We rent automation to small workshops by the week. Customers want to try a robot on packing and machine loading before they buy one. We need a modular five-axis robot arm that stands in the tray of its own transport case, with a gripper for smooth-faced boxes that needs no compressed air.

Our units travel in vans, get knocked, and go out again the next morning. A failed joint has to be exchanged on the customer's site by one technician, and we want to stock few kinds of spares. Cables along the arm get torn off, so we want none there. Customers let us screw the unit to a bench.

People work close by. A stop or power cut must not let the arm sag. A stop must not drop the part, and staff must then be able to move the arm off a trapped person by hand.

The arm plugs into our existing control cabinets. These supply 48 V DC, a battery-backed 24 V standby line fused at 2 A, two stop channels and a data bus, all through one eight-pole size 3A plug.

| Target | Value |
|---|---|
| Volume | 100 a year |
| Payload at the tool face | 3 kg, anywhere in reach, all day |
| Supplied gripper | 1 kg boxes |
| Reach, picking straight down off the bench | 450 mm from the base's turning axis |
| Base and tool rotation | at least 180° each way |
| Joint speed | at least 200°/s |
| Repeatability | ±0.2 mm |
| Tool face | ISO 9409-1-50-4-M6 |
| Mass, with tray | at most 25 kg |
| Bench space for the tray | at most 700 × 400 mm |
| Power in use | 250 W |
| Protection | IP54 |
| Joint exchange | 15 minutes, one hand tool |
| Build cost | at most €15,000 |

---

**1. What the work asks of each joint**

The worst pose is the arm straight and level, with the tool face 609 mm from the shoulder axis. The payload gives 3 × 9.81 × 0.609 = 18 Nm. With estimated link masses, the arm itself adds 9.81 × (3.4 × 0.19 + 3.3 × 0.42 + 2.4 × 0.50 + 1.2 × 0.61) = 39 Nm.

| Joint | Needed to hold 3 kg | Drive gives, rated / peak |
|---|---|---|
| Base | no gravity torque on a level bench | 29.7 / 70 Nm |
| Shoulder | 57 Nm | 29.7 / 70 Nm |
| Elbow | 22 Nm | 29.7 / 70 Nm |
| Wrist | about 5 Nm | 29.7 / 70 Nm |
| Tool | about 3 Nm, load 100 mm off centre | 29.7 / 70 Nm |

**2. One drive, five times**

Only the shoulder exceeds the rated torque. A drive of twice the rated torque there, 59 Nm, would hold 3 kg all day, but with only 4% to spare on estimated link masses. It would also add mass, a second set of parts at 100 a year, and a second spare in the van. The €15,000 aim and the spares decided: one drive, 500 a year. The controller limits load and speed with reach. That misses payload and speed, so the shoulder must get a larger drive, its rated torque set once the links are weighed, its peak torque worked out for 200°/s, and the bearing, screw and pin loads below worked out again with that peak.

**3. Links that step out and back**

The links measure 290 and 211 mm between axes. At the 450 mm picking limit the elbow is still about 55° from straight, so the arm keeps control in and out. The upper tube lies 57 + 53 = 110 mm beside the base axis. The elbow drive points back, which returns the forearm by the same 110 mm. The two tubes pass with 110 − 65 = 45 mm between them. Links in one plane would meet as the arm folds.

**4. Inside the drive**

- **Gear:** a strain-wave set, size 17, 100:1, with a 70 Nm peak. A planetary gear with 3 arcminutes of play would lose 0.5 mm at 609 mm, which rules it out for ±0.2 mm.
- **Motor:** frameless, 0.45 Nm continuous. 0.45 × 100 × 0.66 efficiency = 29.7 Nm. 230°/s needs 3,830 rpm.
- **Output bearing:** one crossed-roller ring, 40 × 65 × 10. In the base drive it takes the arm's moment as tilt: 2 × 70 / 0.0525 = 2.7 kN from the tilt alone, to be held with the arm's weight against the catalogue rating.
- **Torque path:** six M4 screws at 4.5 Nm clamp with 5.6 kN each. 6 × 5.6 × 0.15 × 21.8 mm = 110 Nm by friction on the bearing's inner ring, before the two dowels help.
- **Encoders:** one on the motor and one on the output. The output's 19 bits resolve 0.007 mm at 609 mm.

**5. Holding, and letting go**

A 1 Nm spring-applied brake on the motor shaft holds 100 Nm at the joint, against 57 Nm. The green lamp in each cap is also a flush button. Pushed in 0.65 mm with a pen, it frees that one brake from the standby line, while the motor stays dead. It works only once a stop or a power cut has taken the supply from the motor's bridge. The empty arm then weighs 39 / 0.609 = 64 N in the hand at full stretch, and with 3 kg 57 / 0.609 = 94 N. Let slip, it would fall on the trapped person, so the button also shorts the dead motor's windings, which slows the fall. The sinking speed has still to be worked out from their resistance. The short resists the lifting hand too: to raise the arm as fast as it would sink takes twice the force, 188 N with 3 kg, so it must be lifted slowly.

**6. A joint that opens with one key**

Bolted flanges would need a circle of screws at each of eight couplings. A split ring with 15° flanks needs two M4 screws and one 3 mm key. An 8 mm spigot finds its bore first, then two Ø4 pins engage, then the contacts. The pins sit 160° apart, so a module fits one way only. If the ring slipped, each pin would take 70 / (2 × 0.027) = 1.3 kN, or 103 MPa in shear.

**7. Cables inside**

The hollow shaft holds a tube with a Ø12 bore. Three cables run loose through it and round under the cap, and share the twist over about 0.3 m. Slip rings would allow endless turning, which nobody asks for. Four contacts each way carry 4 × 4.5 = 18 A, against the 10 A of a pole in the cabinet's plug.

**8. A wedge under the arm**

An 8 mm upright alone would tilt by at least 57,000 × 136 / (69,000 × 5,120) = 0.022 rad, which is 13 mm at the tool. Two 12 mm cheeks brace it. Their 45° slope carries the cabinet's plug and a service port. The wedge bolts to a slotted plate in a bought case lid, whose four M8 inserts also take bench screws. Two felt-topped rest blocks stand in the outer slot.

**9. Tool**

A 24 V electric vacuum pump replaces compressed air. The 33 mm cup, with about 30 mm effective, holds 42 N at 60 kPa: 1.5 kg with a factor of 2.9. The pump runs from the standby line through a stop, and a non-return valve covers a total power loss.

**How each family is made**

- **Turned, most then drilled or milled:** housings, saddles, base, link and tool flanges, pump plate and bearing clamps in 6061; output flanges, hubs and rotor clamps in 7075; shafts in 42CrMo4; centre tubes in stainless. The round forms suit the lathe.
- **Milled 6061:** elbows from billet; wedge plates from flat tooling plate; motor supports; clamp halves, grooved in pairs. Encoder carriers are turned, then milled.
- **Moulded PP:** 500 caps and 200 elbow covers a year. They need even walls and draft.
- **Printed resin:** 100 tool shrouds, too few for a mould.
- **Laser cut:** stainless slope cover, acetal panel, foam gaskets, felt pads.
- **Cut from stock sections:** slotted plate, wedge bars, link tubes, rest blocks.
- **Other:** turned polycarbonate lenses and etched FR4 boards.
- **Bought:** motors, gears, bearings, brakes, encoders, connectors, seals, pump and case.

**Assembly and service**

1. Bond the stator into the housing. Fit both gear splines, output bearing and output flange from the front.
2. Bring the shaft with its wave generator in from the rear, then fit motor support, saddle and port board, whose leads go in plug first.
3. Add brake, encoders and servo board. Thread the output board's leads plug first, clip on the slit grommets, close the cap.
4. Bond the link tubes in a jig, join the leads, close the elbow covers.
5. Build wedge, plate and tray.
6. Couple the modules from the base outward, then fit the pump.

To exchange a drive, open its two rings: four screws.

**Check against the brief**

- **Payload, 3 kg anywhere, all day: missed.** The shoulder holds it for good out to 609 × 29.7 / 57 = about 315 mm. Beyond that it works between rests.
- **Gripper, 1 kg:** met for a straight lift, 1.5 kg; with the cup on its side, to be tested.
- **Reach, 450 mm:** met, 504 mm with the cup at bench level.
- **Rotation, 180°:** met, 270° each way. The controller bars colliding poses.
- **Joint speed, 200°/s: missed at full stretch.** The drive gives 230°/s, but the straight arm with 3 kg is limited to an estimated 85°/s at the shoulder.
- **Repeatability:** to be tested.
- **Tool face:** met, with four M6 on a Ø50 circle, a Ø31.5 centring bore and a Ø6 pin hole.
- **Mass, 25 kg:** an estimated 23 kg with five like drives. Whether the larger shoulder drive adds less than the other 2 kg is to be checked, and the whole weighed.
- **Bench space:** met, 590 × 286 mm with all latches swung out.
- **Supply:** 48 V met. The standby line carries an estimated 1.2 A at most, under its 2 A fuse. 250 W is to be tested: one joint at rated torque and full speed delivers 119 W, so the controller must share power out. With the larger shoulder drive, a full-stretch lift at 200°/s draws more than 57 × 3.49 / 0.66 = 301 W: is that allowed briefly?
- **IP54:** to be tested. O-rings, lip seals, sealant and gaskets close the arm's joints, but the wedge's plates and the base flange are screwed together dry: their seams and the foot's bolt holes must get sealant first.
- **Exchange:** one tool, met; 15 minutes, to be tested.
- **No sag, part kept, hand release:** provided; to be tested. With no standby supply, release needs 24 V at the wedge's plug. If the line is dead or that plug is pulled, a 24 V, 2 Ah battery pack with the same plug supplies it, for 2 / 1.2 = 1.7 hours. It is tied to the cabinet's cable beside the plug, so that it is at hand, and is charged between hires. The pack isn't drawn yet. Built into the wedge, it would need a switch, or the boards would drain it in the van.
- **Cost:** not costed. Four like drives and the shared elbow serve it. The larger shoulder drive must be counted in.
- **Knocks in the van:** not shown. The folded arm, as drawn, stands clear of the rest blocks, and the case's hood isn't in the model yet. A packed pose, held on the blocks and under the hood, has to be worked out and then shaken and dropped.
- **People close by:** not shown. At 200°/s the stretched arm's tool face moves at 3.49 × 0.609 = 2.1 m/s. A risk assessment must set the speed and contact force allowed, or call for a guard.

Weak spots: standing free, the empty arm stretched sideways tips the tray, with an estimated 26 Nm over its edge against 15 Nm holding it. The controller bars such poses until the tray is screwed down, which it can't sense: two bench screws must each close a switch in one stop channel. Where the switches go has to be worked out, as a bench screw ends 2 mm below the plate's own screw in the same insert. The pump's short lead runs outside, round the tool flange, where its plug stands 22 mm out from the shroud and can be torn off. That misses the wish for no cables along the arm, and the lead must go inside the flange. The M8 socket, even if only capped, would still meet the upper arm as the wrist folds, so a place for it has to be worked out too. Cable life under twist is untested.

The larger shoulder drive, the bench switches, the pump's inside lead, the battery pack, the wedge's sealant and the packed pose with its hood aren't yet in the model that follows. All of them hold up its release, and so do the sinking speed and the risk assessment.

design.py (build123d, millimetres) builds the pieces and their assembly, and ends with product, the parts list, where each made piece names the folder of its shop programs. Part 1 of 4:

FILE: design.py
"""Modular five-axis arm: five like drive modules, two angled links and a wedge base, joined by split clamp rings, in a case tray."""

import math
from collections import defaultdict, namedtuple

from build123d import *


# ---------------------------------------------------------------- sizes of the arm
ANGLES = (104, -97, -149, 25, 105)  # joints 1 to 5, from the upright pose
TRAVEL = 270  # each way from the upright pose; the drives have no stops
RATIO, RATED, PEAK, SPEED = 100, 29.7, 70, 230
BASE_X, BASE_Z = 156, 188  # where axis 1 crosses the axis of its port
OUT, PORT = 57, 61  # from that crossing to a drive's output face and port face
UPPER_LINK, FORE_LINK = 229, 150  # from a link's drive axis to its far face
ELBOW_RISE = 53  # from a link's near face to its tube's axis

# ---------------------------------------------------------------- coupling: z = 0 is the joint face, the male side lies below
RIM_R, RIM_T, NECK_R, NECK_T, FLANK = 35, 4, 31.5, 9.8, 15
PILOT_R, PILOT_H, PILOT_LEAD, MOUTH_LEAD, RECESS_R, WAY_R = 23, 8, 1.2, 0.8, 20, 10.5  # the spigot finds its bore from 2 aside, and leads the pins
MALE_T, FEMALE_T = 5.1, 9.7  # board recesses: the socket lies within the spigot, the plug below its face, and they stop 0.6 short of each other
PILOT_GROOVE_R, PILOT_GROOVE_Z, GROOVE_W = 21.8, 1.8, 2
PIN_CIRCLE_R, PIN_ANGLE, PIN_L, PIN_SEAT, PIN_MOUTH = 27, 100, 14, 8, 6  # off the diameter, so that a module goes on one way only; the pins lead the contacts
RING_R, RING_W, RING_GAP, RING_PLAY = 42.5, 19, 2, 0.5
RING_SCREW_X, RING_BACK_Y, LUG_X, LUG_Y, LUG_FILLET = 39, 24, 46, 9, 3.5
RING_TURNS = (90, 75, 38, 0, 132, 145, 17, 5)  # where each ring's split lies, from the base out
BOARD_T, BOARD_HOLE_R, WIRE_HOLE_R, LINK_BOARD_R = 1.6, 1.35, 0.75, 19
LINK_BOARD_SCREWS = [(0, 15.5), (0, -14)]  # unlike, so that the board goes in one way only
LINK_BOARD_PADS = {"plus": (5.5, 3.4), "minus": (5.5, -0.2), "data": (-6, 0)}
CONTACT_PITCH, CONTACT_COLUMNS, CONTACT_W, HEADER_H, SOCKET_H, CONTACT_L = 2, 9, 0.5, 2.5, 8.5, 5.3
GUARD_H, GUARD_WALL, GUARD_PLAY, KEY_W = 7.8, 1, 0.25, 3.5  # the plug's funnelled shroud, and the key on the socket
SLIP, EASY, TIGHT, BOND, EPOXY = 0.015, 0.04, 0.005, 0.03, 0.12  # on a radius: a turned pilot, a milled one, a bearing seat, a glue line, one in drawn tube
DRAW = 0.15  # left under a clamping face, so that the screws bear on the bearing's ring

# ---------------------------------------------------------------- drive: z along the axis toward the output, the port toward -x
HOUSING_R, FRONT, REAR = 43, 43, -31
WIPER_R, CLAMP_Z, CLAMP_R, CLAMP_T, CLAMP_BORE_R = 41, 37.5, 39.6, 4, 28.5
LIP_R, LIP_Z = 42, 45.3
ROLLER_BORE_R, ROLLER_R, ROLLER_Z, ROLLER_W = 20, 32.5, 26.5, 10  # crossed-roller bearing 40 x 65 x 10
ROLLER_SHOULDER_R, HUB_Z, HUB_PILOT_R, HUB_PILOT_H = 23.5, 22.5, 9, 2.5
HUB_PIN_R, HUB_PIN_ANGLES, HUB_PIN_SEAT = 17, (21, 219), 5  # two dowels carry the torque to the flange, and clock it
CUP_PIN_R, CUP_PIN_HOLE = 11.2, 3.05  # two more take it from the flexspline, and slide in its boss
HUB_PIN_HOLE, FLANGE_PIN_HOLE, HUB_PIN_ZONE = 2.98, 3.03, 0.02  # tight in the hub, sliding in the flange; the zone is each hole's position tolerance
GEAR_ROOM_R, SPLINE_R, SPLINE_Z, SPLINE_W = 30.5, 30, -2, 6.5  # strain-wave set size 17
CUP_R, CUP_WALL, CUP_BOSS_T, WAVE_Z, WAVE_W, WAVE_SEAL_R = 21.8, 0.5, 4, -1.5, 6.7, 10.5
BULKHEAD_Z, BULKHEAD_BORE_R = -12, 22.3  # the wave generator passes stator and bulkhead, and so goes in last
FRONT_BEARING = (15, 23.5, -13, 9)  # 6906: bore radius, outer radius, z, width
REAR_BEARING = (10, 16, -40.5, 7)  # 6804
TUBE_BEARING = (7.5, 10.5, -67, 4)  # 6702: it steadies the centre tube beside the output encoder
SUPPORT_FLOOR, SHIM_Z, SHIM_T, STACK_PLAY = -34, -41, 0.4, 0.3  # the shim is chosen to leave the shaft 0.1 of end play
STATOR_R, STATOR_BORE_R, STACK_FRONT, STACK_REAR, WINDING_R, WINDING_L = 32.5, 23.8, -16, -29, 29.5, 3.5
ROTOR_R, ROTOR_BORE_R, ROTOR_COLLAR_R, ROTOR_COLLAR_T, SHAFT_STEP_R = 23.3, 15, 17, 2, 11.5
WAVE_FLOOR, SHAFT_BORE_R, SHAFT_BRAKE_R, SHAFT_FLAT = -2, 8, 9.75, 9
SHAFT_NOSE = WAVE_FLOOR - 2 * DRAW  # it stops short in the wave generator, whose screws so clamp bearing, clamp ring and rotor against the collar
TUBE_R, TUBE_BORE_R, TUBE_END_R, TUBE_SEAT, TUBE_FLAT = 7.5, 6, 7, 12, 7
SUPPORT_R, SUPPORT_Z, SUPPORT_BOSS_R = 40.4, -40, 28.5
CAP_CORD, SUPPORT_GROOVE_R, SUPPORT_GROOVE_Z, SUPPORT_GROOVE_W = 2, 39.25, -34.5, 2.7  # the O-ring's cord is thick enough to follow the warm cap
BRAKE_Z, BRAKE_R, BRAKE_L, BRAKE_PILOT_R, REGISTER_R, REGISTER_H = -43, 29, 14, 14.5, 26.5, 2
POST_R, POST_LENGTHS, POST_AF, POST_STUD = 32.5, (35, 5), 4.5, 6
CARRIER_R, CARRIER_T, CARRIER_ROOM_R, LEG_W, LEG_ANGLE, CARRIER_SINK = 28, 3, 20.5, 9, 30, 2.7
HEAD_BORE_R, HEAD_R, HEAD_T, HEAD_SPAN, HEAD_ANGLES = 14, 27, 3, 84, {"motor": 210, "output": 330}
CODE_R, CODE_T, CODE_L, CODE_SCREW_L, CODE_GAP = 19.5, 1.5, 5, 4, 0.5  # each ring is set to its gap on a feeler, and locked on a flat
SERVO_R, SERVO_BORE_R, NOTCH_ANGLE, NOTCH_R, NOTCH_MOUTH = 36.5, 7, 12, 3.5, 4
HUB_TOP = ROLLER_Z + ROLLER_W - DRAW
BRAKE_END = BRAKE_Z - BRAKE_L
MOTOR_CODE_Z = BRAKE_END - CODE_GAP
CARRIER_Z = MOTOR_CODE_Z - CODE_T - CODE_GAP - HEAD_T
CARRIER_BACK = CARRIER_Z - CARRIER_T
OUTPUT_CODE_Z = CARRIER_BACK - HEAD_T - CODE_GAP
SERVO_Z = SUPPORT_Z - POST_LENGTHS[0]
SERVO_TOP = SERVO_Z - BOARD_T
CAP_SEAT_Z = SERVO_TOP - POST_LENGTHS[1]  # the cap clears all this after 51, and the base drive has 52 over the plate
CAP_END, CAP_SHOULDER_R, CAP_SHOULDER_Z, CAP_FLAT_R, CAP_SIDE_ARC, CAP_WALL = -94, 39.5, -85, 30.5, 600, 2.2
CAP_BULGE = 3.5  # the cap is drawn out toward the port, over the cables
CAP_BOSS_R, CAP_RIB_T, CAP_FLOOR, SEAL_WASHER_T = 4.3, 1.5, 2.5, 0.5
LENS_R, LENS_BARB, LENS_SINK, LAMP_X, LAMP_R, LAMP_HEAD_R, LAMP_PLAY = 6, 0.3, 1, -28, 1, 1.4, 0.1
LAMP_BOSS_R, LAMP_SEAT_R, LAMP_SEAT_H, LAMP_HUB_R, LAMP_WEB = 4.25, 3.25, 2, 1.8, 0.4  # the lamp's light pipe floats in a diaphragm, and is the brake's release button too
RELEASE_W, RELEASE_H, RELEASE_KEY_R, RELEASE_KEY_H, RELEASE_STROKE, RELEASE_GAP = 4.5, 2.2, 1.25, 3, 0.25, 0.4  # the lit switch under it
CAP_INSIDE, LAMP_END = CAP_END + CAP_WALL, SERVO_TOP - RELEASE_KEY_H - RELEASE_GAP
SADDLE_R, SADDLE_TIP_R, SADDLE_H, SADDLE_PIN_Z = 41, 35, 37, 24
RELIEF_Z, RELIEF_R = REAR + 0.2, HOUSING_R + 0.3  # the saddle clears the cap
GATE_FLUTE_R, GATE_ROOM = 10, 0.8  # and, by a flute, the vestige of the cap's gate
GATE_FLUTE_Z = PORT - CAP_BULGE - HOUSING_R - GATE_ROOM + GATE_FLUTE_R
CHANNEL_W, CHANNEL_X, CHANNEL_FROM, CHANNEL_END, CABLE_X = 13.5, -35, -17, 3.5, -38
CABLE_SLOT, LEAD_SLOT = ((CABLE_X, -5.5), (CABLE_X, 5.5), 6), ((-5, 32), (5, 32), 6.4)  # ways for the bus and the motor leads, which pass their plugs with 0.4 a side: from, to, width

# ---------------------------------------------------------------- harness
Connector = namedtuple("Connector", "name length plug width header mated nose pitch")
CONNECTORS = {"Bus": Connector("XT30, 2 poles, 15 A", 10.2, 10.2, 5.2, 10.7, 17.7, 5.4, 5), "Motor": Connector("MR30, 3 poles, 15 A", 12.2, 12.2, 5.2, 10.7, 17.7, 5.4, 3.5),
              **{kind: Connector(f"JST SH, {poles} poles, 1 A", poles + 2, poles + 2, 2.9, 4.25, 6.3, 2.9, 1) for kind, poles in (("Pair", 2), ("Encoder", 6))},
              **{kind: Connector(f"JST GH, latching, {poles} poles, 1 A", 1.25 * poles + 3.25, 1.25 * poles + 1.25, 4.25, 4.05, 7.3, 2.6, 1.25) for kind, poles in (("Contact", 4), ("Data", 7))}}
SOLDER_PINS = {"Bus": (2, 2.7), "Motor": (3, 1.8)}  # those that go through the board: how many, and their holes
# The servo board's sockets stand round its rim on the motor side, each between two posts, where a finger reaches them: kind, angle
SERVO_SOCKETS = {"bus in": ("Bus", 186), "data in": ("Data", 158), "brake": ("Pair", 207), "motor": ("Motor", 90), "thermistor": ("Pair", 60),
                 "motor encoder": ("Encoder", 246), "output encoder": ("Encoder", 270), "bus out": ("Bus", 336)}
DATA_OUT = (24.8, 17.6)  # the back of the one socket that lies on the cap side
CLIP_R, CLIP_ANGLE, CLIP_REACH, CLIP_W, CLIP_T = 27, 345, 5, 5, 0.7  # the P-clip that takes the data cable's twist and pull ahead of that socket
CLIP_POST_R, CLIP_POST_H, CLIP_PILOT_R, CLIP_PILOT_H, CLIP_HOLE_R = 2.55, 3, 1.75, 1.4, 1.85  # its soldered spacer
CORES, CORE_D, CORE_PITCH, BEND = {"plus": "red", "minus": "black", "data": "green"}, 2.4, 2.7, 7.5
SLOT_LANES, TUBE_LANES = {"plus": -3.2, "minus": -0.3, "data": 2.8}, {"plus": (2.2, 1.4), "minus": (0.9, -1.5), "data": (-1.8, 0)}
LOOP_FROM, LOOP_Z, LOOP_BEND, LOOP_LANES = 30, -83.5, 8.5, {"data": 0, "minus": 1, "plus": 2}  # the slack loop under the cap, its cores one over the other
LINK_JOINT, WEDGE_JOINT_X, RISER_X = (6, 1.6), -44, -14
PIGTAIL_NEAR, PIGTAIL_FAR, PIGTAIL_Y, PIGTAIL_Z = -35, -92, -38, 17  # the service loop of the inlet's pigtail, from the cheek's square corner: the slope cover lifts 100
ANCHOR_Z, ANCHOR_T, GROMMET_LIP, SLIT, SQUEEZE = 39.5, 4, 0.5, 0.2, 0.1

# ---------------------------------------------------------------- links: z from the near face, the tube along +x
ELBOW_R, COLLAR_X, FLARE_L, FLARE_ARC = 41, 50, 10, 16
LINK_R, LINK_WALL, SPIGOT_L, SPIGOT_BORE_R = 32.5, 2.5, 18, 26.5
ELBOW_ROOM_R, ELBOW_ROOM_X, ELBOW_WELL_R, ELBOW_FLOOR = 33.5, 38, 27, 14.8
LINK_COLLAR_T = 12
COVER_SLOPE, COVER_X, COVER_END, COVER_WALL = 39, 6, 56.5, 2
DOME_LONG, DOME_R, DOME_SINK, DOME_SHIFT = 68, 44.5, 17.5, 2
COVER_SCREWS = [(a, side * y) for a, y in ((-48, 18), (4, 36.8), (51.5, 18)) for side in (1, -1)]
COVER_SEAT, COVER_BOSS_R = 2.5, 4
GASKET_T, GASKET_W, COVER_STOP_R, COVER_STOP_H = 1, 4, 2.2, 0.7  # the stops leave the foam squeezed by 30%

# ---------------------------------------------------------------- tool: z from the last coupling face
TOOL_R, TOOL_FACE, TOOL_ROOM_R, TOOL_ROOM_Z = 31.5, 51, 15.75, 20.5  # ISO 9409-1-50-4-M6
TOOL_CIRCLE_R, TOOL_PORT_Z = 25, 36
SHROUD_R, SHROUD_SHIFT, SHROUD_FROM, SHROUD_EDGE, SHROUD_TO, SHROUD_NOSE_R = 38.5, 5, 14, 41.5, 48, 32.8
SHROUD_SLANT_X, SHROUD_SLANT, DIMPLES, DIMPLE_R, DIMPLE_SHARE = 10, 22, 10, 1, 0.6
LOBE_FROM, LOBE_EDGE, LOBE_X, LOBE_R, LOBE_FOOT = 25, 38, 37.5, 5.5, (22, 20)
GLAND_R, GLAND_DROP, GLAND_L, GLAND_SHANK = 3, 4.5, 15, 5
SOCKET_X, SOCKET_COLLAR, SOCKET_L, SOCKET_SHANK, PLUG_AXIS, PLUG_TAIL = -43, 2, 9, 10, 17, 18  # M8 to IEC 61076-2-104
PUMP_PLATE_T, PUMP_SPIGOT_R, PUMP_SPIGOT_L, LIGHT_T, PUMP_END, CUP_END, SUCTION_R = 10, 16, 8, 8, 116, 144, 16.5
BAYONET_R, BAYONET_Z, BAYONET_W, BAYONET_ANGLE, BAYONET_TURN = 14.3, 3, 3, 60, 30  # the pump's three-lug bayonet: each groove ends where its lug is home
BAYONET_LUG_R, BAYONET_GROOVE_R, BAYONET_WAY_R = 3.95, 4, 4.2
LOCK_ANGLE, LOCK_Z, LOCK_L, LOCK_SINK = 20, 5.5, 20, 0.2  # the set screw in the plate's rim that locks it
PLATE_PILOT_H, PLUNGER_L, PLUNGER_BALL_R, PLUNGER_STROKE, SPRING_PIN_R, SPRING_PIN_TAIL = 3, 9, 1.25, 0.8, 1, 2.6
PLATE_PILOT_R = TOOL_ROOM_R - EASY  # the pump plate's spigot has room for the scatter of its dowel's place
CONTACT_BOARD_R, CONTACT_HOLE_R = 10, 1.1
SLACK_D, SLACK_BEND, SLACK_SIDE, SLACK_LANE = 1.4, 4.5, 11, 0.75  # the pump lead's service loop in the flange's recess
FOLD_D, FOLD_BEND, FOLD_FROM, FOLD_TO = 0.7, 2.3, 12.5, 19.6  # the converter's seven data cores lie side by side in an S under it

# ---------------------------------------------------------------- base and tray, in the product's frame
TRAY_L, TRAY_W, TRAY_H, TRAY_FLOOR, TRAY_DRAFT, TRAY_WALL = 526, 286, 93, 27, 2, 3.5
TONGUE_L, TONGUE_W, TONGUE_T, TONGUE_H = 484, 256, 9, 7
BAND_Z, BAND_STEP, MOAT_W = 80, 1.2, 2
LATCH_Y, LATCH_Z, NOTCH_W, NOTCH_T = 88, 68, 44, 10
LATCH_HINGE, SLIDE_L, SLIDE_W, WING_X, WING_Z = (5, 0, 4), 38, 26, -26, 7
PLATE_L, PLATE_W, PLATE_T, SLOT_PITCH, SLOTS = 452, 210, 15, 35, 6
SLOT_MOUTH, SLOT_LIP, SLOT_W, SLOT_H = 8, 3, 14, 6.5  # for 8 mm slot nuts
PLATE_BOLTS = [(x, y) for x in (-110, 110) for y in (-70, 70)]
PLATE_TOP = TRAY_FLOOR + PLATE_T
REST_L, REST_W, REST_H, REST_CORNER, REST_X, REST_PAD_X, PAD_L, PAD_W, PAD_T = 42, 32, 56, 2, 202, 11.5, 15, 27, 2
REST_GROOVE_Z, REST_GROOVE_W, REST_GROOVE_T = 33, 2, 3
BASE_NECK_T, BASE_PILOT_R, BASE_PILOT_H = 12, 15, 7.5
WEDGE_W, WEDGE_T, CHEEK_T, FOOT_T, UPRIGHT_TOP, SLOPE_TOP, SHEET_T = 120, 8, 12, 10, 231, 212, 1.5
UPRIGHT_X = BASE_X - PORT - BASE_NECK_T
WEDGE_X, WEDGE_Z = UPRIGHT_X - WEDGE_T, PLATE_TOP + FOOT_T
WEDGE_RUN, WEDGE_TOE = SLOPE_TOP - WEDGE_Z, 3  # the slope falls at 45 degrees
CHEEK_Y, WEDGE_ROOM_W = (WEDGE_W - CHEEK_T) / 2, WEDGE_W - 2 * CHEEK_T
BAR_SIDE = 8  # a bevelled bar shuts the wedge at its toe and at its ridge
BAR_SCREW_Y = 12.5  # two of the cover's screws go into each
SLOPE_FOAM, SLOPE_GAP, PANEL_FOAM, PANEL_GAP = 1.5, 1, 1, 0.7  # each gasket free and squeezed
CHEEK_BACK_SCREWS, CHEEK_FOOT_SCREWS = (20, 58, 96, 134), (30, 75, 120)  # from the cheek's square corner
SLOPE_L, SLOPE_CORNER, SLOPE_SCREWS = 221, 2, (14, 105, 196)
FOOT_BOLTS = [(x, y * SLOT_PITCH / 2) for x in (-20, -110) for y in (-1, 1)]
PANEL_FROM, PANEL_TO, PANEL_W, PANEL_T, WINDOW_L, WINDOW_W = 124, 213, 64, 4, 79, 44
PLUG_S, PLUG_SIDE, PLUG_CUTOUT, PLUG_SCREW_Y, PLUG_BASE_H, NETWORK_S, NETWORK_R = 152, 27, 21, 15, 14, 195, 10  # size 3A bulkhead housing
LEVER_PIVOT, LEVER_ROLLER, LEVER_PEG_R, LEVER_T = (-9, 8), (-17.5, 21), 2.2, 1

# ---------------------------------------------------------------- hole patterns
PITCH = {2: 0.4, 2.5: 0.45, 3: 0.5, 4: 0.7, 5: 0.8, 6: 1, 8: 1.25}
CLEAR = {2: 2.4, 2.5: 2.9, 3: 3.4, 4: 4.5, 5: 5.5, 6: 6.6, 8: 9}
Holes = namedtuple("Holes", "kind plane points d depth through core core_depth head head_depth sink", defaults=(False, 0, 0, 0, 0, 0))


def circle(count, radius, start=0):
    return [(radius * math.cos(a), radius * math.sin(a)) for a in (math.radians(start + 360 * k / count) for k in range(count))]


def polar(radius, angle, z=0):
    return Vector(radius, 0, z).rotate(Axis.Z, angle)


def up(z):
    """The face at z that looks along +z."""
    return Plane.XY.offset(z)


def down(z):
    """The face at z that looks along -z; every pattern on it is symmetric about x, or is given mirrored."""
    return Plane((0, 0, z), (1, 0, 0), (0, 0, -1))


def mirrored(points):
    return [(x, -y) for x, y in points]


def tapped(plane, points, size, depth, through=False):
    return Holes("tap", plane, points, size, depth, through, round(size - PITCH[size], 2), depth + 1.6 * PITCH[size] + 0.2)


def reamed(plane, points, d, depth):
    return Holes("ream", plane, points, d, depth, False, round(d, 1) - 0.2, depth + 0.8)


def drilled(plane, points, d, depth, through=True, head=0, head_depth=0, sink=0):
    return Holes("drill", plane, points, d, depth, through, head=head, head_depth=head_depth, sink=sink)


PINS = [circle(1, PIN_CIRCLE_R, side * PIN_ANGLE)[0] for side in (1, -1)]
CLAMP_SCREWS, SPLINE_SCREWS, SUPPORT_SCREWS = circle(6, 36.5, 30), circle(12, 27, 15), circle(4, 36.5, 22.5)
FLANGE_SCREWS, CUP_SCREWS, WAVE_SCREWS = circle(6, 15.5), circle(6, 12.5, 30), circle(4, 12.6, 45)
HUB_PINS, CUP_PINS = [circle(1, HUB_PIN_R, a)[0] for a in HUB_PIN_ANGLES], circle(2, CUP_PIN_R)
BRAKE_SCREWS, POSTS, SADDLE_SCREWS = circle(3, 24.5, LEG_ANGLE), circle(4, POST_R, 45), [(x, y) for x in (-12, 12) for y in (-12, 12)]
HEAD_SCREWS = [circle(1, 23.5, a)[0] for a in (-32, 32)]
BASE_SCREWS = [circle(1, 27, a)[0] for a in (0, 80, 130, 180, -130, -80)]  # clear of the ridge bar
TOOL_SCREWS, TOOL_PIN = circle(4, TOOL_CIRCLE_R, 45), [(TOOL_CIRCLE_R, 0)]
BAYONET_WAYS, PUMP_CONTACTS = circle(3, BAYONET_R, BAYONET_ANGLE), [(x, y) for x in (3, -3) for y in (6, -6)]
SADDLE_SEAT, FLANGE_SEAT = FEMALE_T + 5.1, OUT - MALE_T - 4.4

PORT_FACE = Plane((-PORT, 0, 0), (0, 0, 1), (1, 0, 0))
HOUSING_SIDE = Plane((-HOUSING_R, 0, 0), (0, 0, 1), (-1, 0, 0))
COVER_FACE = Plane((COVER_X, 0, ELBOW_RISE), Vector(1, 0, 0).rotate(Axis.Y, -COVER_SLOPE), Vector(0, 0, 1).rotate(Axis.Y, -COVER_SLOPE))
TUBE_AXIS = Plane((0, 0, ELBOW_RISE), (0, 0, -1), (1, 0, 0))
RING_BACK = Plane((0, RING_BACK_Y, 0), (1, 0, 0), (0, 1, 0))
CHEEK_SLOPE = Plane((0, 0, WEDGE_RUN), (-1, 0, -1), (-1, 0, 1))
MOTOR_HEAD = Plane((0, 0, CARRIER_Z), polar(1, HEAD_ANGLES["motor"]), (0, 0, 1))
OUTPUT_HEAD = Plane((0, 0, CARRIER_BACK), polar(1, HEAD_ANGLES["output"]), (0, 0, -1))
PLUNGER_SIDE = Plane((0, -TOOL_R, BAYONET_Z + BAYONET_W / 2), (1, 0, 0), (0, -1, 0))
LOCK_SIDE = Plane(polar(TOOL_R, LOCK_ANGLE, LOCK_Z), (0, 0, 1), polar(1, LOCK_ANGLE))
BAR_BEVEL = Plane((BAR_SIDE / 2, BAR_SIDE / 2 + WEDGE_TOE, 0), (1, 1, 0), (-1, 1, 0))
TOOL_SOCKET_SIDE = Plane((SOCKET_X, 0, TOOL_PORT_Z), (0, 0, 1), (-1, 0, 0))


def male_holes(z=0):
    return [reamed(up(z), PINS, 3.98, PIN_SEAT), tapped(up(z - MALE_T), LINK_BOARD_SCREWS, 2.5, 5.3)]


def female_holes():
    return [reamed(down(0), PINS, 4.1, PIN_L - PIN_SEAT + 0.5)._replace(sink=PIN_MOUTH), tapped(down(FEMALE_T), mirrored(LINK_BOARD_SCREWS), 2.5, 5.3)]


HOUSING_FRONT_HOLES = [tapped(up(CLAMP_Z), CLAMP_SCREWS, 3, 7)]
HOUSING_REAR_HOLES = [tapped(down(REAR), mirrored(SUPPORT_SCREWS), 3, 8), tapped(down(BULKHEAD_Z), SPLINE_SCREWS, 3, SPLINE_Z - BULKHEAD_Z, True)]
HOUSING_SIDE_HOLES = [tapped(HOUSING_SIDE.offset(-2.8), SADDLE_SCREWS, 5, 9.3)._replace(core_depth=10.6, head=6), reamed(HOUSING_SIDE, [(SADDLE_PIN_Z, 0)], 3.98, 5)]
SADDLE_FACE_HOLES = [*female_holes(), drilled(down(FEMALE_T), SADDLE_SCREWS, CLEAR[5], 13, head=9.5, head_depth=SADDLE_SEAT - FEMALE_T)]
SADDLE_SEAT_HOLES = [reamed(up(PORT - HOUSING_R + 0.2), [(SADDLE_PIN_Z, 0)], 4.03, 5.7)]
FLANGE_T = OUT - MALE_T - ROLLER_Z - ROLLER_W
FLANGE_HOLES = [*male_holes(OUT), drilled(up(OUT - MALE_T), FLANGE_SCREWS, CLEAR[4], FLANGE_T, head=7.5, head_depth=OUT - MALE_T - FLANGE_SEAT),
                reamed(up(OUT - MALE_T), HUB_PINS, FLANGE_PIN_HOLE, FLANGE_T + 0.5)]
HUB_FRONT_HOLES = [tapped(up(HUB_TOP), FLANGE_SCREWS, 4, HUB_TOP - HUB_Z, True), reamed(up(HUB_TOP), HUB_PINS, HUB_PIN_HOLE, HUB_PIN_SEAT)]
HUB_REAR_HOLES = [tapped(down(HUB_Z), CUP_SCREWS, 5, 9.3), reamed(down(HUB_Z), CUP_PINS, HUB_PIN_HOLE, HUB_PIN_SEAT)]
CLAMP_HOLES = [drilled(up(CLAMP_Z + CLAMP_T), CLAMP_SCREWS, CLEAR[3], CLAMP_T)]
SHAFT_FRONT_HOLES = [tapped(up(SHAFT_NOSE), WAVE_SCREWS, 2.5, 5.7)]
SUPPORT_HOLES = [drilled(down(SUPPORT_Z), mirrored(SUPPORT_SCREWS), CLEAR[3], REAR - SUPPORT_Z), tapped(down(SUPPORT_Z), POSTS, 2.5, 6.8),
                 tapped(down(BRAKE_Z), mirrored(BRAKE_SCREWS), 2.5, 6)]
CARRIER_FRONT_HOLES = [tapped(MOTOR_HEAD, HEAD_SCREWS, 2, CARRIER_T, True)]
CARRIER_BACK_HOLES = [tapped(OUTPUT_HEAD, HEAD_SCREWS, 2, CARRIER_T, True),
                      drilled(down(CARRIER_BACK), mirrored(BRAKE_SCREWS), 2.7, BRAKE_END - CARRIER_BACK, head=5, head_depth=CARRIER_SINK)]
RING_HOLES = [drilled(RING_BACK, [(RING_SCREW_X, 0)], CLEAR[4], RING_BACK_Y - RING_GAP / 2, head=7.5, head_depth=RING_BACK_Y - LUG_Y),
              tapped(RING_BACK, [(-RING_SCREW_X, 0)], 4, RING_BACK_Y - RING_GAP / 2, True)._replace(head=5.5, head_depth=RING_BACK_Y - LUG_Y)]
ELBOW_COVER_HOLES = [tapped(COVER_FACE, COVER_SCREWS, 2.5, 6.3)]
LINK_FLANGE_HOLES = [male_holes()[0], tapped(up(-MALE_T), LINK_BOARD_SCREWS, 2.5, LINK_COLLAR_T - MALE_T, True)]
ELBOW_FACE_HOLES = [female_holes()[0], tapped(down(FEMALE_T), mirrored(LINK_BOARD_SCREWS), 2.5, ELBOW_FLOOR - FEMALE_T, True)]
BASE_FLANGE_HOLES = [*male_holes(), tapped(up(0), BASE_SCREWS, 5, BASE_NECK_T, True)]
TOOL_FACE_HOLES = [tapped(up(TOOL_FACE), TOOL_SCREWS, 6, 10.5), reamed(up(TOOL_FACE), TOOL_PIN, 6.01, 6)]
TOOL_SIDE_HOLES = [drilled(Plane((side * TOOL_R, 0, TOOL_PORT_Z), (0, 0, 1), (side, 0, 0)), [(0, 0)], 6, TOOL_R - TOOL_ROOM_R + 1) for side in (1, -1)]
PUMP_PLATE_HOLES = [drilled(up(PUMP_PLATE_T), TOOL_SCREWS, CLEAR[6], PUMP_PLATE_T, head=10.5, head_depth=6.3), reamed(up(PUMP_PLATE_T), TOOL_PIN, 5.97, PUMP_PLATE_T + 0.5)]
PUMP_LOCK_HOLES = [tapped(side, [(0, 0)], 4, TOOL_R - PUMP_SPIGOT_R + 0.3, True) for side in (PLUNGER_SIDE, LOCK_SIDE)]

UPRIGHT_SCREWS = [(side * CHEEK_Y, z) for z in CHEEK_BACK_SCREWS for side in (1, -1)]
UPRIGHT_FOOT_SCREWS = [(y, -FOOT_T / 2) for y in (-40, 0, 40)]
FOOT_SCREWS = [(-x, side * CHEEK_Y) for x in CHEEK_FOOT_SCREWS for side in (1, -1)]
BAR_SCREWS = [math.sqrt(2) * x for x in (WEDGE_TOE + BAR_SIDE / 2, WEDGE_RUN - WEDGE_TOE - BAR_SIDE / 2)]
SLOPE_POINTS = [(s, side * y) for row, y in ((SLOPE_SCREWS, CHEEK_Y), (BAR_SCREWS, BAR_SCREW_Y)) for s in row for side in (1, -1)]
PANEL_SCREWS = [(s, side * (PANEL_W / 2 - 4.5)) for s in (PANEL_FROM + 12, PANEL_TO - 12) for side in (1, -1)]
PLUG_SCREWS = [(PLUG_S, side * PLUG_SCREW_Y) for side in (1, -1)]
PORT_HEIGHT = BASE_Z - WEDGE_Z
UPRIGHT_HOLES = [drilled(up(0), UPRIGHT_SCREWS, CLEAR[4], WEDGE_T, sink=9), drilled(up(0), UPRIGHT_FOOT_SCREWS, CLEAR[4], WEDGE_T, sink=9)]
UPRIGHT_BACK_HOLES = [drilled(down(-WEDGE_T), [(y, -PORT_HEIGHT - x) for x, y in BASE_SCREWS], CLEAR[5], WEDGE_T, sink=11.2)]
CHEEK_BACK_HOLES = [tapped(Plane.YZ, [(0, z) for z in CHEEK_BACK_SCREWS], 4, 9.2)]
CHEEK_FOOT_HOLES = [tapped(down(0), [(-x, 0) for x in CHEEK_FOOT_SCREWS], 4, 11.2)]
CHEEK_SLOPE_HOLES = [tapped(CHEEK_SLOPE, [(s, 0) for s in SLOPE_SCREWS], 3, 7.3)]
BAR_HOLES = [tapped(BAR_BEVEL, [(0, BAR_SCREW_Y), (0, -BAR_SCREW_Y)], 3, (BAR_SIDE + WEDGE_TOE) / math.sqrt(2), True)]
FOOT_HOLES = [drilled(down(-FOOT_T), FOOT_SCREWS, CLEAR[4], FOOT_T, sink=9), drilled(down(-FOOT_T), FOOT_BOLTS, CLEAR[6], FOOT_T)]
FOOT_END_HOLES = [tapped(Plane.YZ, UPRIGHT_FOOT_SCREWS, 4, 9.2)]
PANEL_HOLES = [drilled(up(PANEL_T), PANEL_SCREWS + PLUG_SCREWS, CLEAR[3], PANEL_T)]
PLATE_HOLES = [drilled(up(PLATE_T), PLATE_BOLTS, CLEAR[8], PLATE_T, sink=18)]
REST_PADS, REST_SCREWS, REST_SEAT = [(-REST_PAD_X, 0), (REST_PAD_X, 0)], [(0, 0)], 12  # the key reaches the screw between the pads
REST_HOLES = [drilled(up(REST_H), REST_SCREWS, CLEAR[6], REST_H, head=11, head_depth=REST_H - REST_SEAT)]


# ---------------------------------------------------------------- turned outlines
def contour(*items):
    """A closed outline as (r, z, radius of the arc that leads there). A third number in a point chamfers it; a bare number is an arc between its neighbours."""
    corners, arc = [], 0
    for item in items:
        if isinstance(item, tuple):
            corners.append((Vector(*item[:2]), item[2] if len(item) > 2 else 0, arc))
        arc = 0 if isinstance(item, tuple) else item
    points = []
    for (before, *_), (corner, size, arc), (after, *_) in zip(corners[-1:] + corners, corners, corners[1:] + corners):
        ends = [corner + (other - corner).normalized() * size for other in (before, after)] if size else [corner]
        points += [(round(p.X, 4), round(p.Y, 4), 0 if k else arc) for k, p in enumerate(ends)]
    return points


def flank_t(r):
    """How far the coupling's flank lies from the joint face at radius r."""
    return RIM_T + (RIM_R - r) * math.tan(math.radians(FLANK))


def male_end(z=0):
    """From the cable way over the spigot and the rim to the end of the neck."""
    groove = (z + PILOT_GROOVE_Z + GROOVE_W / 2, z + PILOT_GROOVE_Z - GROOVE_W / 2)
    r = PILOT_R - SLIP
    return [(WAY_R, z - MALE_T, 0.5), (RECESS_R, z - MALE_T), (RECESS_R, z + PILOT_H, 0.3), (r, z + PILOT_H, PILOT_LEAD), (r, groove[0]), (PILOT_GROOVE_R, groove[0]),
            (PILOT_GROOVE_R, groove[1]), (r, groove[1]), (r, z), (RIM_R, z, 0.4), (RIM_R, z - RIM_T), (NECK_R, z - flank_t(NECK_R)), (NECK_R, z - NECK_T)]


def female_end():
    """From the end of the neck over the rim and the pilot bore to the cable way."""
    return [(NECK_R, NECK_T), (NECK_R, flank_t(NECK_R)), (RIM_R, RIM_T), (RIM_R, 0, 0.4), (PILOT_R, 0, MOUTH_LEAD), (PILOT_R, FEMALE_T), (WAY_R, FEMALE_T, 0.5)]


ROLLER_TOP = ROLLER_Z + ROLLER_W
FRONT_SEAT_END, REAR_SEAT_END = FRONT_BEARING[2] + FRONT_BEARING[3], REAR_BEARING[2] + REAR_BEARING[3]
SPIGOT_R = LINK_R - LINK_WALL
ELBOW_END, LINK_FLANGE_L = COLLAR_X + FLARE_L, LINK_COLLAR_T + FLARE_L

HOUSING = contour((WIPER_R, FRONT, 0.3), (HOUSING_R, FRONT, 0.4), (HOUSING_R, REAR, 0.4), (STATOR_R, REAR, 0.3), (STATOR_R, STACK_FRONT), (WINDING_R + 0.5, STACK_FRONT),
                  (WINDING_R + 0.5, BULKHEAD_Z), (FRONT_BEARING[1], BULKHEAD_Z, 0.5), (FRONT_BEARING[1], FRONT_SEAT_END), (BULKHEAD_BORE_R, FRONT_SEAT_END, 0.3),
                  (BULKHEAD_BORE_R, SPLINE_Z, 0.3), (SPLINE_R, SPLINE_Z), (SPLINE_R, SPLINE_Z + 3.5), (GEAR_ROOM_R, SPLINE_Z + 4.5),
                  (GEAR_ROOM_R, ROLLER_Z), (ROLLER_R, ROLLER_Z), (ROLLER_R, CLAMP_Z, 0.5), (WIPER_R, CLAMP_Z))
SADDLE = contour((WAY_R, SADDLE_H), (SADDLE_TIP_R, SADDLE_H), (SADDLE_R, NECK_T + 2), (SADDLE_R, NECK_T), *female_end())
OUTPUT_FLANGE = contour(*male_end(OUT), (LIP_R, OUT - NECK_T), (LIP_R, LIP_Z, 0.3), (CLAMP_BORE_R - 2.5, LIP_Z), (CLAMP_BORE_R - 2.5, ROLLER_TOP + 3.5),
                        (ROLLER_SHOULDER_R, ROLLER_TOP + 1), (ROLLER_SHOULDER_R, ROLLER_TOP), (WAY_R, ROLLER_TOP, 0.5))
HUB = contour((WAY_R - 1.5, ANCHOR_Z), (WAY_R - SLIP, ANCHOR_Z, 0.5), (WAY_R - SLIP, HUB_TOP), (ROLLER_BORE_R + TIGHT, HUB_TOP, 0.5), (ROLLER_BORE_R + TIGHT, ROLLER_Z),
              (ROLLER_SHOULDER_R, ROLLER_Z), (ROLLER_SHOULDER_R, HUB_Z, 0.4), (HUB_PILOT_R - SLIP, HUB_Z), (HUB_PILOT_R - SLIP, HUB_Z - HUB_PILOT_H, 0.4),
              (TUBE_END_R, HUB_Z - HUB_PILOT_H, 0.25), (TUBE_END_R, ROLLER_TOP - 3))
TUBE_Z, TUBE_END, SHAFT_END = HUB_Z - HUB_PILOT_H, OUTPUT_CODE_Z - CODE_L, MOTOR_CODE_Z - CODE_L
CENTRE_TUBE = contour((TUBE_BORE_R, TUBE_Z + TUBE_SEAT, 0.3), (TUBE_END_R + SLIP, TUBE_Z + TUBE_SEAT, 0.3), (TUBE_END_R + SLIP, TUBE_Z), (TUBE_R - TIGHT, TUBE_Z),
                      (TUBE_R - TIGHT, TUBE_END, 0.4), (TUBE_BORE_R, TUBE_END, 0.4))
BEARING_CLAMP = contour((CLAMP_BORE_R, CLAMP_Z + CLAMP_T, 0.4), (CLAMP_R, CLAMP_Z + CLAMP_T, 0.3), (CLAMP_R, CLAMP_Z + DRAW, 0.3), (ROLLER_R - EASY, CLAMP_Z + DRAW),
                        (ROLLER_R - EASY, ROLLER_TOP, 0.3), (CLAMP_BORE_R, ROLLER_TOP))
MOTOR_SHAFT = contour((SHAFT_BORE_R, SHAFT_NOSE), (FRONT_BEARING[0] + TIGHT, SHAFT_NOSE, 0.4), (FRONT_BEARING[0] + TIGHT, STACK_REAR), (ROTOR_COLLAR_R, STACK_REAR),
                      (ROTOR_COLLAR_R, STACK_REAR - ROTOR_COLLAR_T, 0.4), (SHAFT_STEP_R, STACK_REAR - ROTOR_COLLAR_T), (SHAFT_STEP_R, REAR_SEAT_END, 0.3),
                      (REAR_BEARING[0] + TIGHT, REAR_SEAT_END), (REAR_BEARING[0] + TIGHT, REAR_BEARING[2]), (SHAFT_BRAKE_R - SLIP, REAR_BEARING[2] - 1),
                      (SHAFT_BRAKE_R - SLIP, SHAFT_END, 0.4), (SHAFT_BORE_R, SHAFT_END))
ROTOR_CLAMP = contour((ROTOR_BORE_R + 0.05, FRONT_BEARING[2], 0.3), (ROTOR_COLLAR_R, FRONT_BEARING[2]), (ROTOR_COLLAR_R, STACK_FRONT + 2), (ROTOR_R - 2, STACK_FRONT + 2, 0.3),
                      (ROTOR_R - 2, STACK_FRONT), (ROTOR_BORE_R + 0.05, STACK_FRONT))
CARRIER_END, TUBE_SEAT_END = TUBE_BEARING[2] - 1, TUBE_BEARING[2] + TUBE_BEARING[3]
CARRIER = contour((REGISTER_R, BRAKE_END + REGISTER_H - DRAW, 0.3), (CARRIER_R, BRAKE_END + REGISTER_H - DRAW, 0.3), (CARRIER_R, CARRIER_BACK, 0.3), (HEAD_BORE_R - SLIP, CARRIER_BACK),
                  (HEAD_BORE_R - SLIP, CARRIER_END, 0.3), (TUBE_BEARING[1] - 0.9, CARRIER_END), (TUBE_BEARING[1] - 0.9, TUBE_BEARING[2]), (TUBE_BEARING[1] + SLIP, TUBE_BEARING[2]),
                  (TUBE_BEARING[1] + SLIP, TUBE_SEAT_END, 0.3), (HEAD_BORE_R - 0.4, TUBE_SEAT_END), (HEAD_BORE_R - 0.4, CARRIER_Z), (CARRIER_ROOM_R, CARRIER_Z),
                  (CARRIER_ROOM_R, BRAKE_END), (REGISTER_R, BRAKE_END))
RING_BORE_R, RING_GROOVE_R = NECK_R + RING_PLAY, RIM_R + RING_PLAY
RING_BLANK = contour((RING_BORE_R, RING_W / 2, 0.3), (LUG_X + 1.5, RING_W / 2), (LUG_X + 1.5, -RING_W / 2), (RING_BORE_R, -RING_W / 2, 0.3), (RING_BORE_R, -flank_t(RING_BORE_R)),
                     (RING_GROOVE_R, -flank_t(RING_GROOVE_R)), (RING_GROOVE_R, flank_t(RING_GROOVE_R)), (RING_BORE_R, flank_t(RING_BORE_R)))
ELBOW_COUPLING = contour((WAY_R, ELBOW_FLOOR + 1), (ELBOW_R, ELBOW_FLOOR + 1), (ELBOW_R, NECK_T), *female_end())
ELBOW_COLLAR = contour((SPIGOT_BORE_R, ELBOW_END + SPIGOT_L), (SPIGOT_R - EPOXY, ELBOW_END + SPIGOT_L, 0.8), (SPIGOT_R - EPOXY, ELBOW_END), (LINK_R + 0.5, ELBOW_END), -FLARE_ARC,
                       (ELBOW_R, COLLAR_X), (ELBOW_R, ELBOW_ROOM_X - 1), (SPIGOT_BORE_R, ELBOW_ROOM_X - 1))
LINK_FLANGE = contour(*male_end(), (ELBOW_R - 1, -NECK_T), (ELBOW_R - 1, -LINK_COLLAR_T), -FLARE_ARC, (LINK_R + 0.5, -LINK_FLANGE_L), (SPIGOT_R - EPOXY, -LINK_FLANGE_L),
                      (SPIGOT_R - EPOXY, -LINK_FLANGE_L - SPIGOT_L, 0.8), (SPIGOT_BORE_R + 0.5, -LINK_FLANGE_L - SPIGOT_L), (SPIGOT_BORE_R + 0.5, -LINK_COLLAR_T), (WAY_R, -LINK_COLLAR_T, 0.5))
BASE_FLANGE = contour(*male_end(), (ELBOW_R, -NECK_T), (ELBOW_R, -BASE_NECK_T, 0.3), (BASE_PILOT_R - SLIP, -BASE_NECK_T), (BASE_PILOT_R - SLIP, -BASE_NECK_T - BASE_PILOT_H, 0.5),
                      (WAY_R, -BASE_NECK_T - BASE_PILOT_H, 0.5))
TOOL_FLANGE = contour((TOOL_ROOM_R, TOOL_FACE, 0.5), (TOOL_R, TOOL_FACE, 0.5), (TOOL_R, SHROUD_FROM), (RIM_R, SHROUD_FROM, 0.4), (RIM_R, NECK_T), *female_end(),
                      (WAY_R, TOOL_ROOM_Z), (TOOL_ROOM_R, TOOL_ROOM_Z))
PUMP_FLOOR = PUMP_PLATE_T - PUMP_SPIGOT_L - 0.5
PUMP_PLATE = contour((PUMP_SPIGOT_R, PUMP_PLATE_T, 0.5), (TOOL_R, PUMP_PLATE_T, 0.4), (TOOL_R, 0, 0.4), (PLATE_PILOT_R, 0), (PLATE_PILOT_R, -PLATE_PILOT_H, 0.5),
                     (WAY_R, -PLATE_PILOT_H), (WAY_R, PUMP_FLOOR), (PUMP_SPIGOT_R, PUMP_FLOOR))
LENS = contour((0, CAP_END + CAP_WALL + 1), (LENS_R + 1.5, CAP_END + CAP_WALL + 1), (LENS_R + 1.5, CAP_END + CAP_WALL), (LENS_R + EASY, CAP_END + CAP_WALL),
               (LENS_R + EASY, CAP_END + LENS_SINK - 0.1), (LENS_R + LENS_BARB, CAP_END + LENS_SINK - 0.1), (LENS_R + LENS_BARB, CAP_END, 0.5), (0, CAP_END))


def link_tube(link):
    length = link - ELBOW_END - LINK_FLANGE_L
    return contour((SPIGOT_R, length, 0.4), (LINK_R, length), (LINK_R, 0), (SPIGOT_R, 0, 0.4))


# ---------------------------------------------------------------- features
FLIP, X, Y, Z = Rot(180, 0, 0), Vector(1, 0, 0), Vector(0, 1, 0), Vector(0, 0, 1)
UNDER, OVER = (Align.CENTER, Align.CENTER, Align.MAX), (Align.CENTER, Align.CENTER, Align.MIN)


def section(points, plane=Plane.XZ):
    with BuildSketch(plane) as sketch:
        with BuildLine():
            for start, end in zip(points[-1:] + points, points):
                RadiusArc(start[:2], end[:2], end[2]) if end[2] else Line(start[:2], end[:2])
        make_face()
    return sketch.sketch


def sleeve(inner, outer, bottom, top, edge=0.3):
    return contour((inner, top, edge), (outer, top, edge), (outer, bottom, edge), (inner, bottom, edge))


def drill(*patterns):
    """Cuts hole patterns into the part that is being built."""
    for holes in patterns:
        with Locations(holes.plane), Locations(*holes.points):
            Cylinder(holes.d / 2, holes.depth, align=UNDER, mode=Mode.SUBTRACT)
            if holes.core and not holes.through:
                Cylinder(holes.core / 2, holes.core_depth, align=UNDER, mode=Mode.SUBTRACT)
            if holes.head:
                with Locations((0, 0, -holes.head_depth)):
                    Cylinder(holes.head / 2, holes.head_depth + (0 if holes.head_depth else 3), align=OVER, mode=Mode.SUBTRACT)
            if holes.sink:
                Cone(holes.d / 2, holes.sink / 2, (holes.sink - holes.d) / 2, align=UNDER, mode=Mode.SUBTRACT)


def turned(outline, *patterns):
    with BuildPart() as piece:
        revolve(section(outline), Axis.Z)
        drill(*patterns)
    return piece.part


def slot(start, end, width):
    with BuildSketch() as sketch:
        SlotCenterPoint((Vector(start) + Vector(end)) / 2, end, width)
    return sketch.sketch


def egg(radius, z):
    """The cap's plan: a circle drawn out toward the port."""
    with BuildSketch(up(z)) as sketch:
        with Locations((-CAP_BULGE / 2, 0)):
            SlotCenterToCenter(CAP_BULGE, 2 * radius)
    return sketch.sketch


# ---------------------------------------------------------------- drive module, made pieces
def make_drive_housing():
    with BuildPart() as housing:
        revolve(section(HOUSING), Axis.Z)
        with BuildSketch(HOUSING_SIDE):  # cable channel, shut in all round by the saddle
            add(slot((CHANNEL_FROM, 0), (CHANNEL_END, 0), CHANNEL_W))
        extrude(amount=-(HOUSING_R + CHANNEL_X), mode=Mode.SUBTRACT)
        with BuildSketch(up(REAR)):  # way through the wall from there to the rear
            add(slot(*CABLE_SLOT))
        extrude(amount=CHANNEL_FROM - REAR, mode=Mode.SUBTRACT)
        drill(*HOUSING_FRONT_HOLES, *HOUSING_REAR_HOLES, *HOUSING_SIDE_HOLES)
    return housing.part

def make_port_saddle():
    with BuildPart() as saddle:
        revolve(section(SADDLE), Axis.Z)
        with BuildSketch(Plane.YZ), Locations((0, PORT)):  # seat on the housing
            Circle(HOUSING_R)
        extrude(amount=SADDLE_R + 1, both=True, mode=Mode.SUBTRACT)
        with BuildSketch(Plane.YZ.offset(RELIEF_Z)), Locations((0, PORT - CAP_BULGE)):  # relief for the cap
            Circle(RELIEF_R)
        extrude(amount=-SADDLE_R, mode=Mode.SUBTRACT)
        with BuildSketch(Plane.YZ.offset(RELIEF_Z)), Locations((0, GATE_FLUTE_Z)):  # flute along which the cap's gate slides in
            Circle(GATE_FLUTE_R)
        extrude(amount=-SADDLE_R, mode=Mode.SUBTRACT)
        drill(*SADDLE_FACE_HOLES, *SADDLE_SEAT_HOLES)
    return saddle.part


def make_output_flange():
    return turned(OUTPUT_FLANGE, *FLANGE_HOLES)


def make_output_hub():
    return turned(HUB, *HUB_FRONT_HOLES, *HUB_REAR_HOLES)


def make_centre_tube():
    with BuildPart() as tube:
        revolve(section(CENTRE_TUBE), Axis.Z)
        with BuildSketch(up(OUTPUT_CODE_Z)), Locations((TUBE_FLAT + 1, 0)):  # flat for the code ring's set screw
            Rectangle(2, 2 * TUBE_R)
        extrude(amount=-CODE_L, mode=Mode.SUBTRACT)
    return tube.part


def make_bearing_clamp():
    return turned(BEARING_CLAMP, *CLAMP_HOLES)


def make_motor_shaft():
    with BuildPart() as shaft:
        revolve(section(MOTOR_SHAFT), Axis.Z)
        with BuildSketch(up(BRAKE_Z)), Locations((SHAFT_FLAT + 1, 0), (-SHAFT_FLAT - 1, 0)):  # flats that drive the brake disc and the code ring
            Rectangle(2, 2 * SHAFT_BRAKE_R)
        extrude(amount=SHAFT_END - BRAKE_Z, mode=Mode.SUBTRACT)
        drill(*SHAFT_FRONT_HOLES)
    return shaft.part


def make_rotor_clamp():
    return turned(ROTOR_CLAMP)


def make_motor_support():
    with BuildPart() as support:
        extrude(egg(SUPPORT_R, SUPPORT_Z), amount=REAR - SUPPORT_Z)
        groove_z = SUPPORT_GROOVE_Z - SUPPORT_GROOVE_W / 2
        extrude(egg(SUPPORT_R + 1, groove_z) - egg(SUPPORT_GROOVE_R, groove_z), amount=SUPPORT_GROOVE_W, mode=Mode.SUBTRACT)
        top = STACK_REAR - STACK_PLAY
        revolve(section(contour((0, top), (STATOR_R - EASY, top, 0.3), (STATOR_R - EASY, REAR), (SUPPORT_BOSS_R, REAR), (SUPPORT_BOSS_R, BRAKE_Z), (0, BRAKE_Z))), Axis.Z)
        revolve(section(contour((0, top), (WINDING_R + 0.5, top), (WINDING_R + 0.5, SUPPORT_FLOOR), (REAR_BEARING[1], SUPPORT_FLOOR, 0.4), (REAR_BEARING[1], SHIM_Z),
                                (BRAKE_PILOT_R, SHIM_Z), (BRAKE_PILOT_R, BRAKE_Z), (0, BRAKE_Z))), Axis.Z, mode=Mode.SUBTRACT)
        with BuildSketch(up(BRAKE_Z)):  # ways for the bus cables and the motor lead
            add([slot(*CABLE_SLOT), slot(*LEAD_SLOT)])
        extrude(amount=STACK_REAR - BRAKE_Z, mode=Mode.SUBTRACT)
        drill(*SUPPORT_HOLES)
    return support.part


def carrier_windows():
    """What is cut from the carrier's rim between its three legs."""
    with BuildSketch() as windows:
        Circle(CARRIER_R + 8)
        Circle(CARRIER_ROOM_R - 8, mode=Mode.SUBTRACT)
        with PolarLocations(CARRIER_R, 3, LEG_ANGLE):
            Rectangle(2 * CARRIER_R, LEG_W, mode=Mode.SUBTRACT)
    return windows.sketch


def make_encoder_carrier():
    """It centres on the brake's register, and holds both read heads and the centre tube's bearing; the posts of board and cap pass it by."""
    with BuildPart() as carrier:
        revolve(section(CARRIER), Axis.Z)
        extrude(up(CARRIER_Z) * carrier_windows(), amount=BRAKE_Z - CARRIER_Z, mode=Mode.SUBTRACT)
        drill(*CARRIER_FRONT_HOLES, *CARRIER_BACK_HOLES)
    return carrier.part


def make_servo_board():
    with BuildPart() as board:
        with BuildSketch():
            Circle(SERVO_R)
            Circle(SERVO_BORE_R, mode=Mode.SUBTRACT)
            with Locations(*POSTS):
                Circle(BOARD_HOLE_R, mode=Mode.SUBTRACT)
            with PolarLocations(POST_R, 1, -NOTCH_ANGLE):  # the onward bus is laid in from the rim
                Circle(NOTCH_R, mode=Mode.SUBTRACT)
                Rectangle(2 * NOTCH_R, NOTCH_MOUTH, align=(Align.MIN, Align.CENTER), mode=Mode.SUBTRACT)
            with PolarLocations(CLIP_R, 1, -CLIP_ANGLE):
                Circle(CLIP_HOLE_R, mode=Mode.SUBTRACT)
            for kind, angle in SERVO_SOCKETS.values():
                if kind in SOLDER_PINS:
                    poles, hole = SOLDER_PINS[kind]
                    with PolarLocations(POST_R, 1, -angle), GridLocations(0, CONNECTORS[kind].pitch, 1, poles):
                        Circle(hole / 2, mode=Mode.SUBTRACT)
        extrude(amount=BOARD_T)
    return board.part


def make_interface_board():
    with BuildPart() as board:
        with BuildSketch():
            Circle(LINK_BOARD_R)
            with Locations(*LINK_BOARD_SCREWS):
                Circle(BOARD_HOLE_R, mode=Mode.SUBTRACT)
            with Locations(LINK_BOARD_PADS["plus"], LINK_BOARD_PADS["minus"]):
                Circle(WIRE_HOLE_R, mode=Mode.SUBTRACT)
        extrude(amount=BOARD_T)
    return board.part


def cap_body(wall):
    """The cap's outside, or with a wall the room in it."""
    corner = wall * math.tan(math.radians(22.5))
    with BuildPart() as body:
        with BuildSketch(Plane.XZ) as outline:
            add(section(contour((0, REAR), (HOUSING_R - wall, REAR), CAP_SIDE_ARC, (CAP_SHOULDER_R - wall, CAP_SHOULDER_Z + corner), (CAP_FLAT_R - corner, CAP_END + wall), (0, CAP_END + wall)), Plane.XY))
            fillet(outline.vertices().sort_by(Axis.X)[-2], 7 - wall)
        revolve(axis=Axis.Z)
        split(bisect_by=Plane.YZ)
        extrude(body.faces().filter_by(Plane.YZ)[0], amount=CAP_BULGE / 2)
        mirror(about=Plane.YZ.offset(-CAP_BULGE / 2))
    return body.part


def cap_room():
    with BuildPart() as room:
        add(cap_body(CAP_WALL))
        extrude(egg(HOUSING_R - CAP_WALL + 0.5, REAR), amount=-1.5, taper=25)  # lead-in for the O-ring
        with BuildSketch(up(CAP_SEAT_Z)), Locations(*POSTS):  # screw bosses
            Circle(CAP_BOSS_R)
        extrude(amount=CAP_END - CAP_SEAT_Z, taper=-1, mode=Mode.SUBTRACT)
        with BuildSketch(up(CAP_SEAT_Z - 0.5)), PolarLocations(HOUSING_R - CAP_WALL, len(POSTS), 45):  # ribs that tie them to the wall
            Rectangle(12, CAP_RIB_T)
        extrude(amount=CAP_END - CAP_SEAT_Z, taper=-1, mode=Mode.SUBTRACT)
        with BuildSketch(up(CAP_INSIDE)), Locations((LAMP_X, 0)):  # seat for the lamp's diaphragm
            Circle(LAMP_BOSS_R)
            Circle(LAMP_SEAT_R, mode=Mode.SUBTRACT)
        extrude(amount=LAMP_SEAT_H, mode=Mode.SUBTRACT)
    return room.part


def make_rear_cap():
    with BuildPart() as cap:
        add(cap_body(0))
        add(cap_room(), mode=Mode.SUBTRACT)
        with BuildSketch(up(CAP_SEAT_Z - CAP_FLOOR)), Locations(*POSTS):  # screw wells
            Circle(2.6)
        extrude(amount=CAP_END - CAP_SEAT_Z, taper=-1, mode=Mode.SUBTRACT)
        drill(drilled(up(CAP_SEAT_Z), POSTS, CLEAR[2.5], CAP_FLOOR), drilled(down(CAP_END), [(0, 0)], 2 * LENS_R, CAP_WALL, head=2 * LENS_R + 1, head_depth=LENS_SINK),
              drilled(down(CAP_END), [(LAMP_X, 0)], 2 * (LAMP_HEAD_R + LAMP_PLAY), CAP_WALL))
    return cap.part


def make_status_lens():
    return turned(LENS)


# ---------------------------------------------------------------- couplings and links, made pieces
def ring_plan():
    """Half a clamp ring, seen along its axis: a lug at one end."""
    with BuildSketch() as plan:
        Circle(RING_R)
        with Locations((RING_BORE_R, 0)):
            Rectangle(LUG_X - RING_BORE_R, LUG_Y, align=Align.MIN)
        fillet(plan.vertices().filter_by_position(Axis.Y, LUG_Y - 0.1, LUG_Y + 0.1).sort_by(Axis.X)[0], LUG_FILLET)
        with Locations((0, RING_GAP / 2)):
            Rectangle(4 * RING_R, 2 * RING_R, align=(Align.CENTER, Align.MIN), mode=Mode.INTERSECT)
    return plan.sketch


def make_clamp_half():
    with BuildPart() as half:
        revolve(section(RING_BLANK), Axis.Z)
        extrude(ring_plan(), amount=RING_W, both=True, mode=Mode.INTERSECT)
        drill(*RING_HOLES)
    return half.part


def make_elbow():
    with BuildPart() as elbow:
        with BuildSketch(up(ELBOW_FLOOR + 1)):  # the leg on the drive's axis
            Circle(ELBOW_R)
        extrude(amount=ELBOW_RISE)
        revolve(section(ELBOW_COUPLING), Axis.Z)
        with BuildSketch(TUBE_AXIS):  # the leg on the tube's axis
            Circle(ELBOW_R)
        extrude(amount=ELBOW_ROOM_X - 1)
        revolve(section(ELBOW_COLLAR, Plane(TUBE_AXIS.origin, TUBE_AXIS.x_dir, -TUBE_AXIS.y_dir)), Axis(TUBE_AXIS.origin, TUBE_AXIS.z_dir))
        split(bisect_by=COVER_FACE, keep=Keep.BOTTOM)
        with BuildSketch(TUBE_AXIS.offset(ELBOW_ROOM_X)):  # cable room
            Circle(ELBOW_ROOM_R)
        extrude(amount=-ELBOW_ROOM_X - ELBOW_R, mode=Mode.SUBTRACT)
        with BuildSketch(TUBE_AXIS):
            Circle(SPIGOT_BORE_R)
        extrude(amount=ELBOW_END, mode=Mode.SUBTRACT)
        with BuildSketch(up(ELBOW_FLOOR)):
            Circle(ELBOW_WELL_R)
        extrude(amount=2 * ELBOW_RISE, mode=Mode.SUBTRACT)
        drill(drilled(up(ELBOW_FLOOR), [(0, 0)], 2 * WAY_R, ELBOW_FLOOR), *ELBOW_FACE_HOLES, *ELBOW_COVER_HOLES)
    return elbow.part
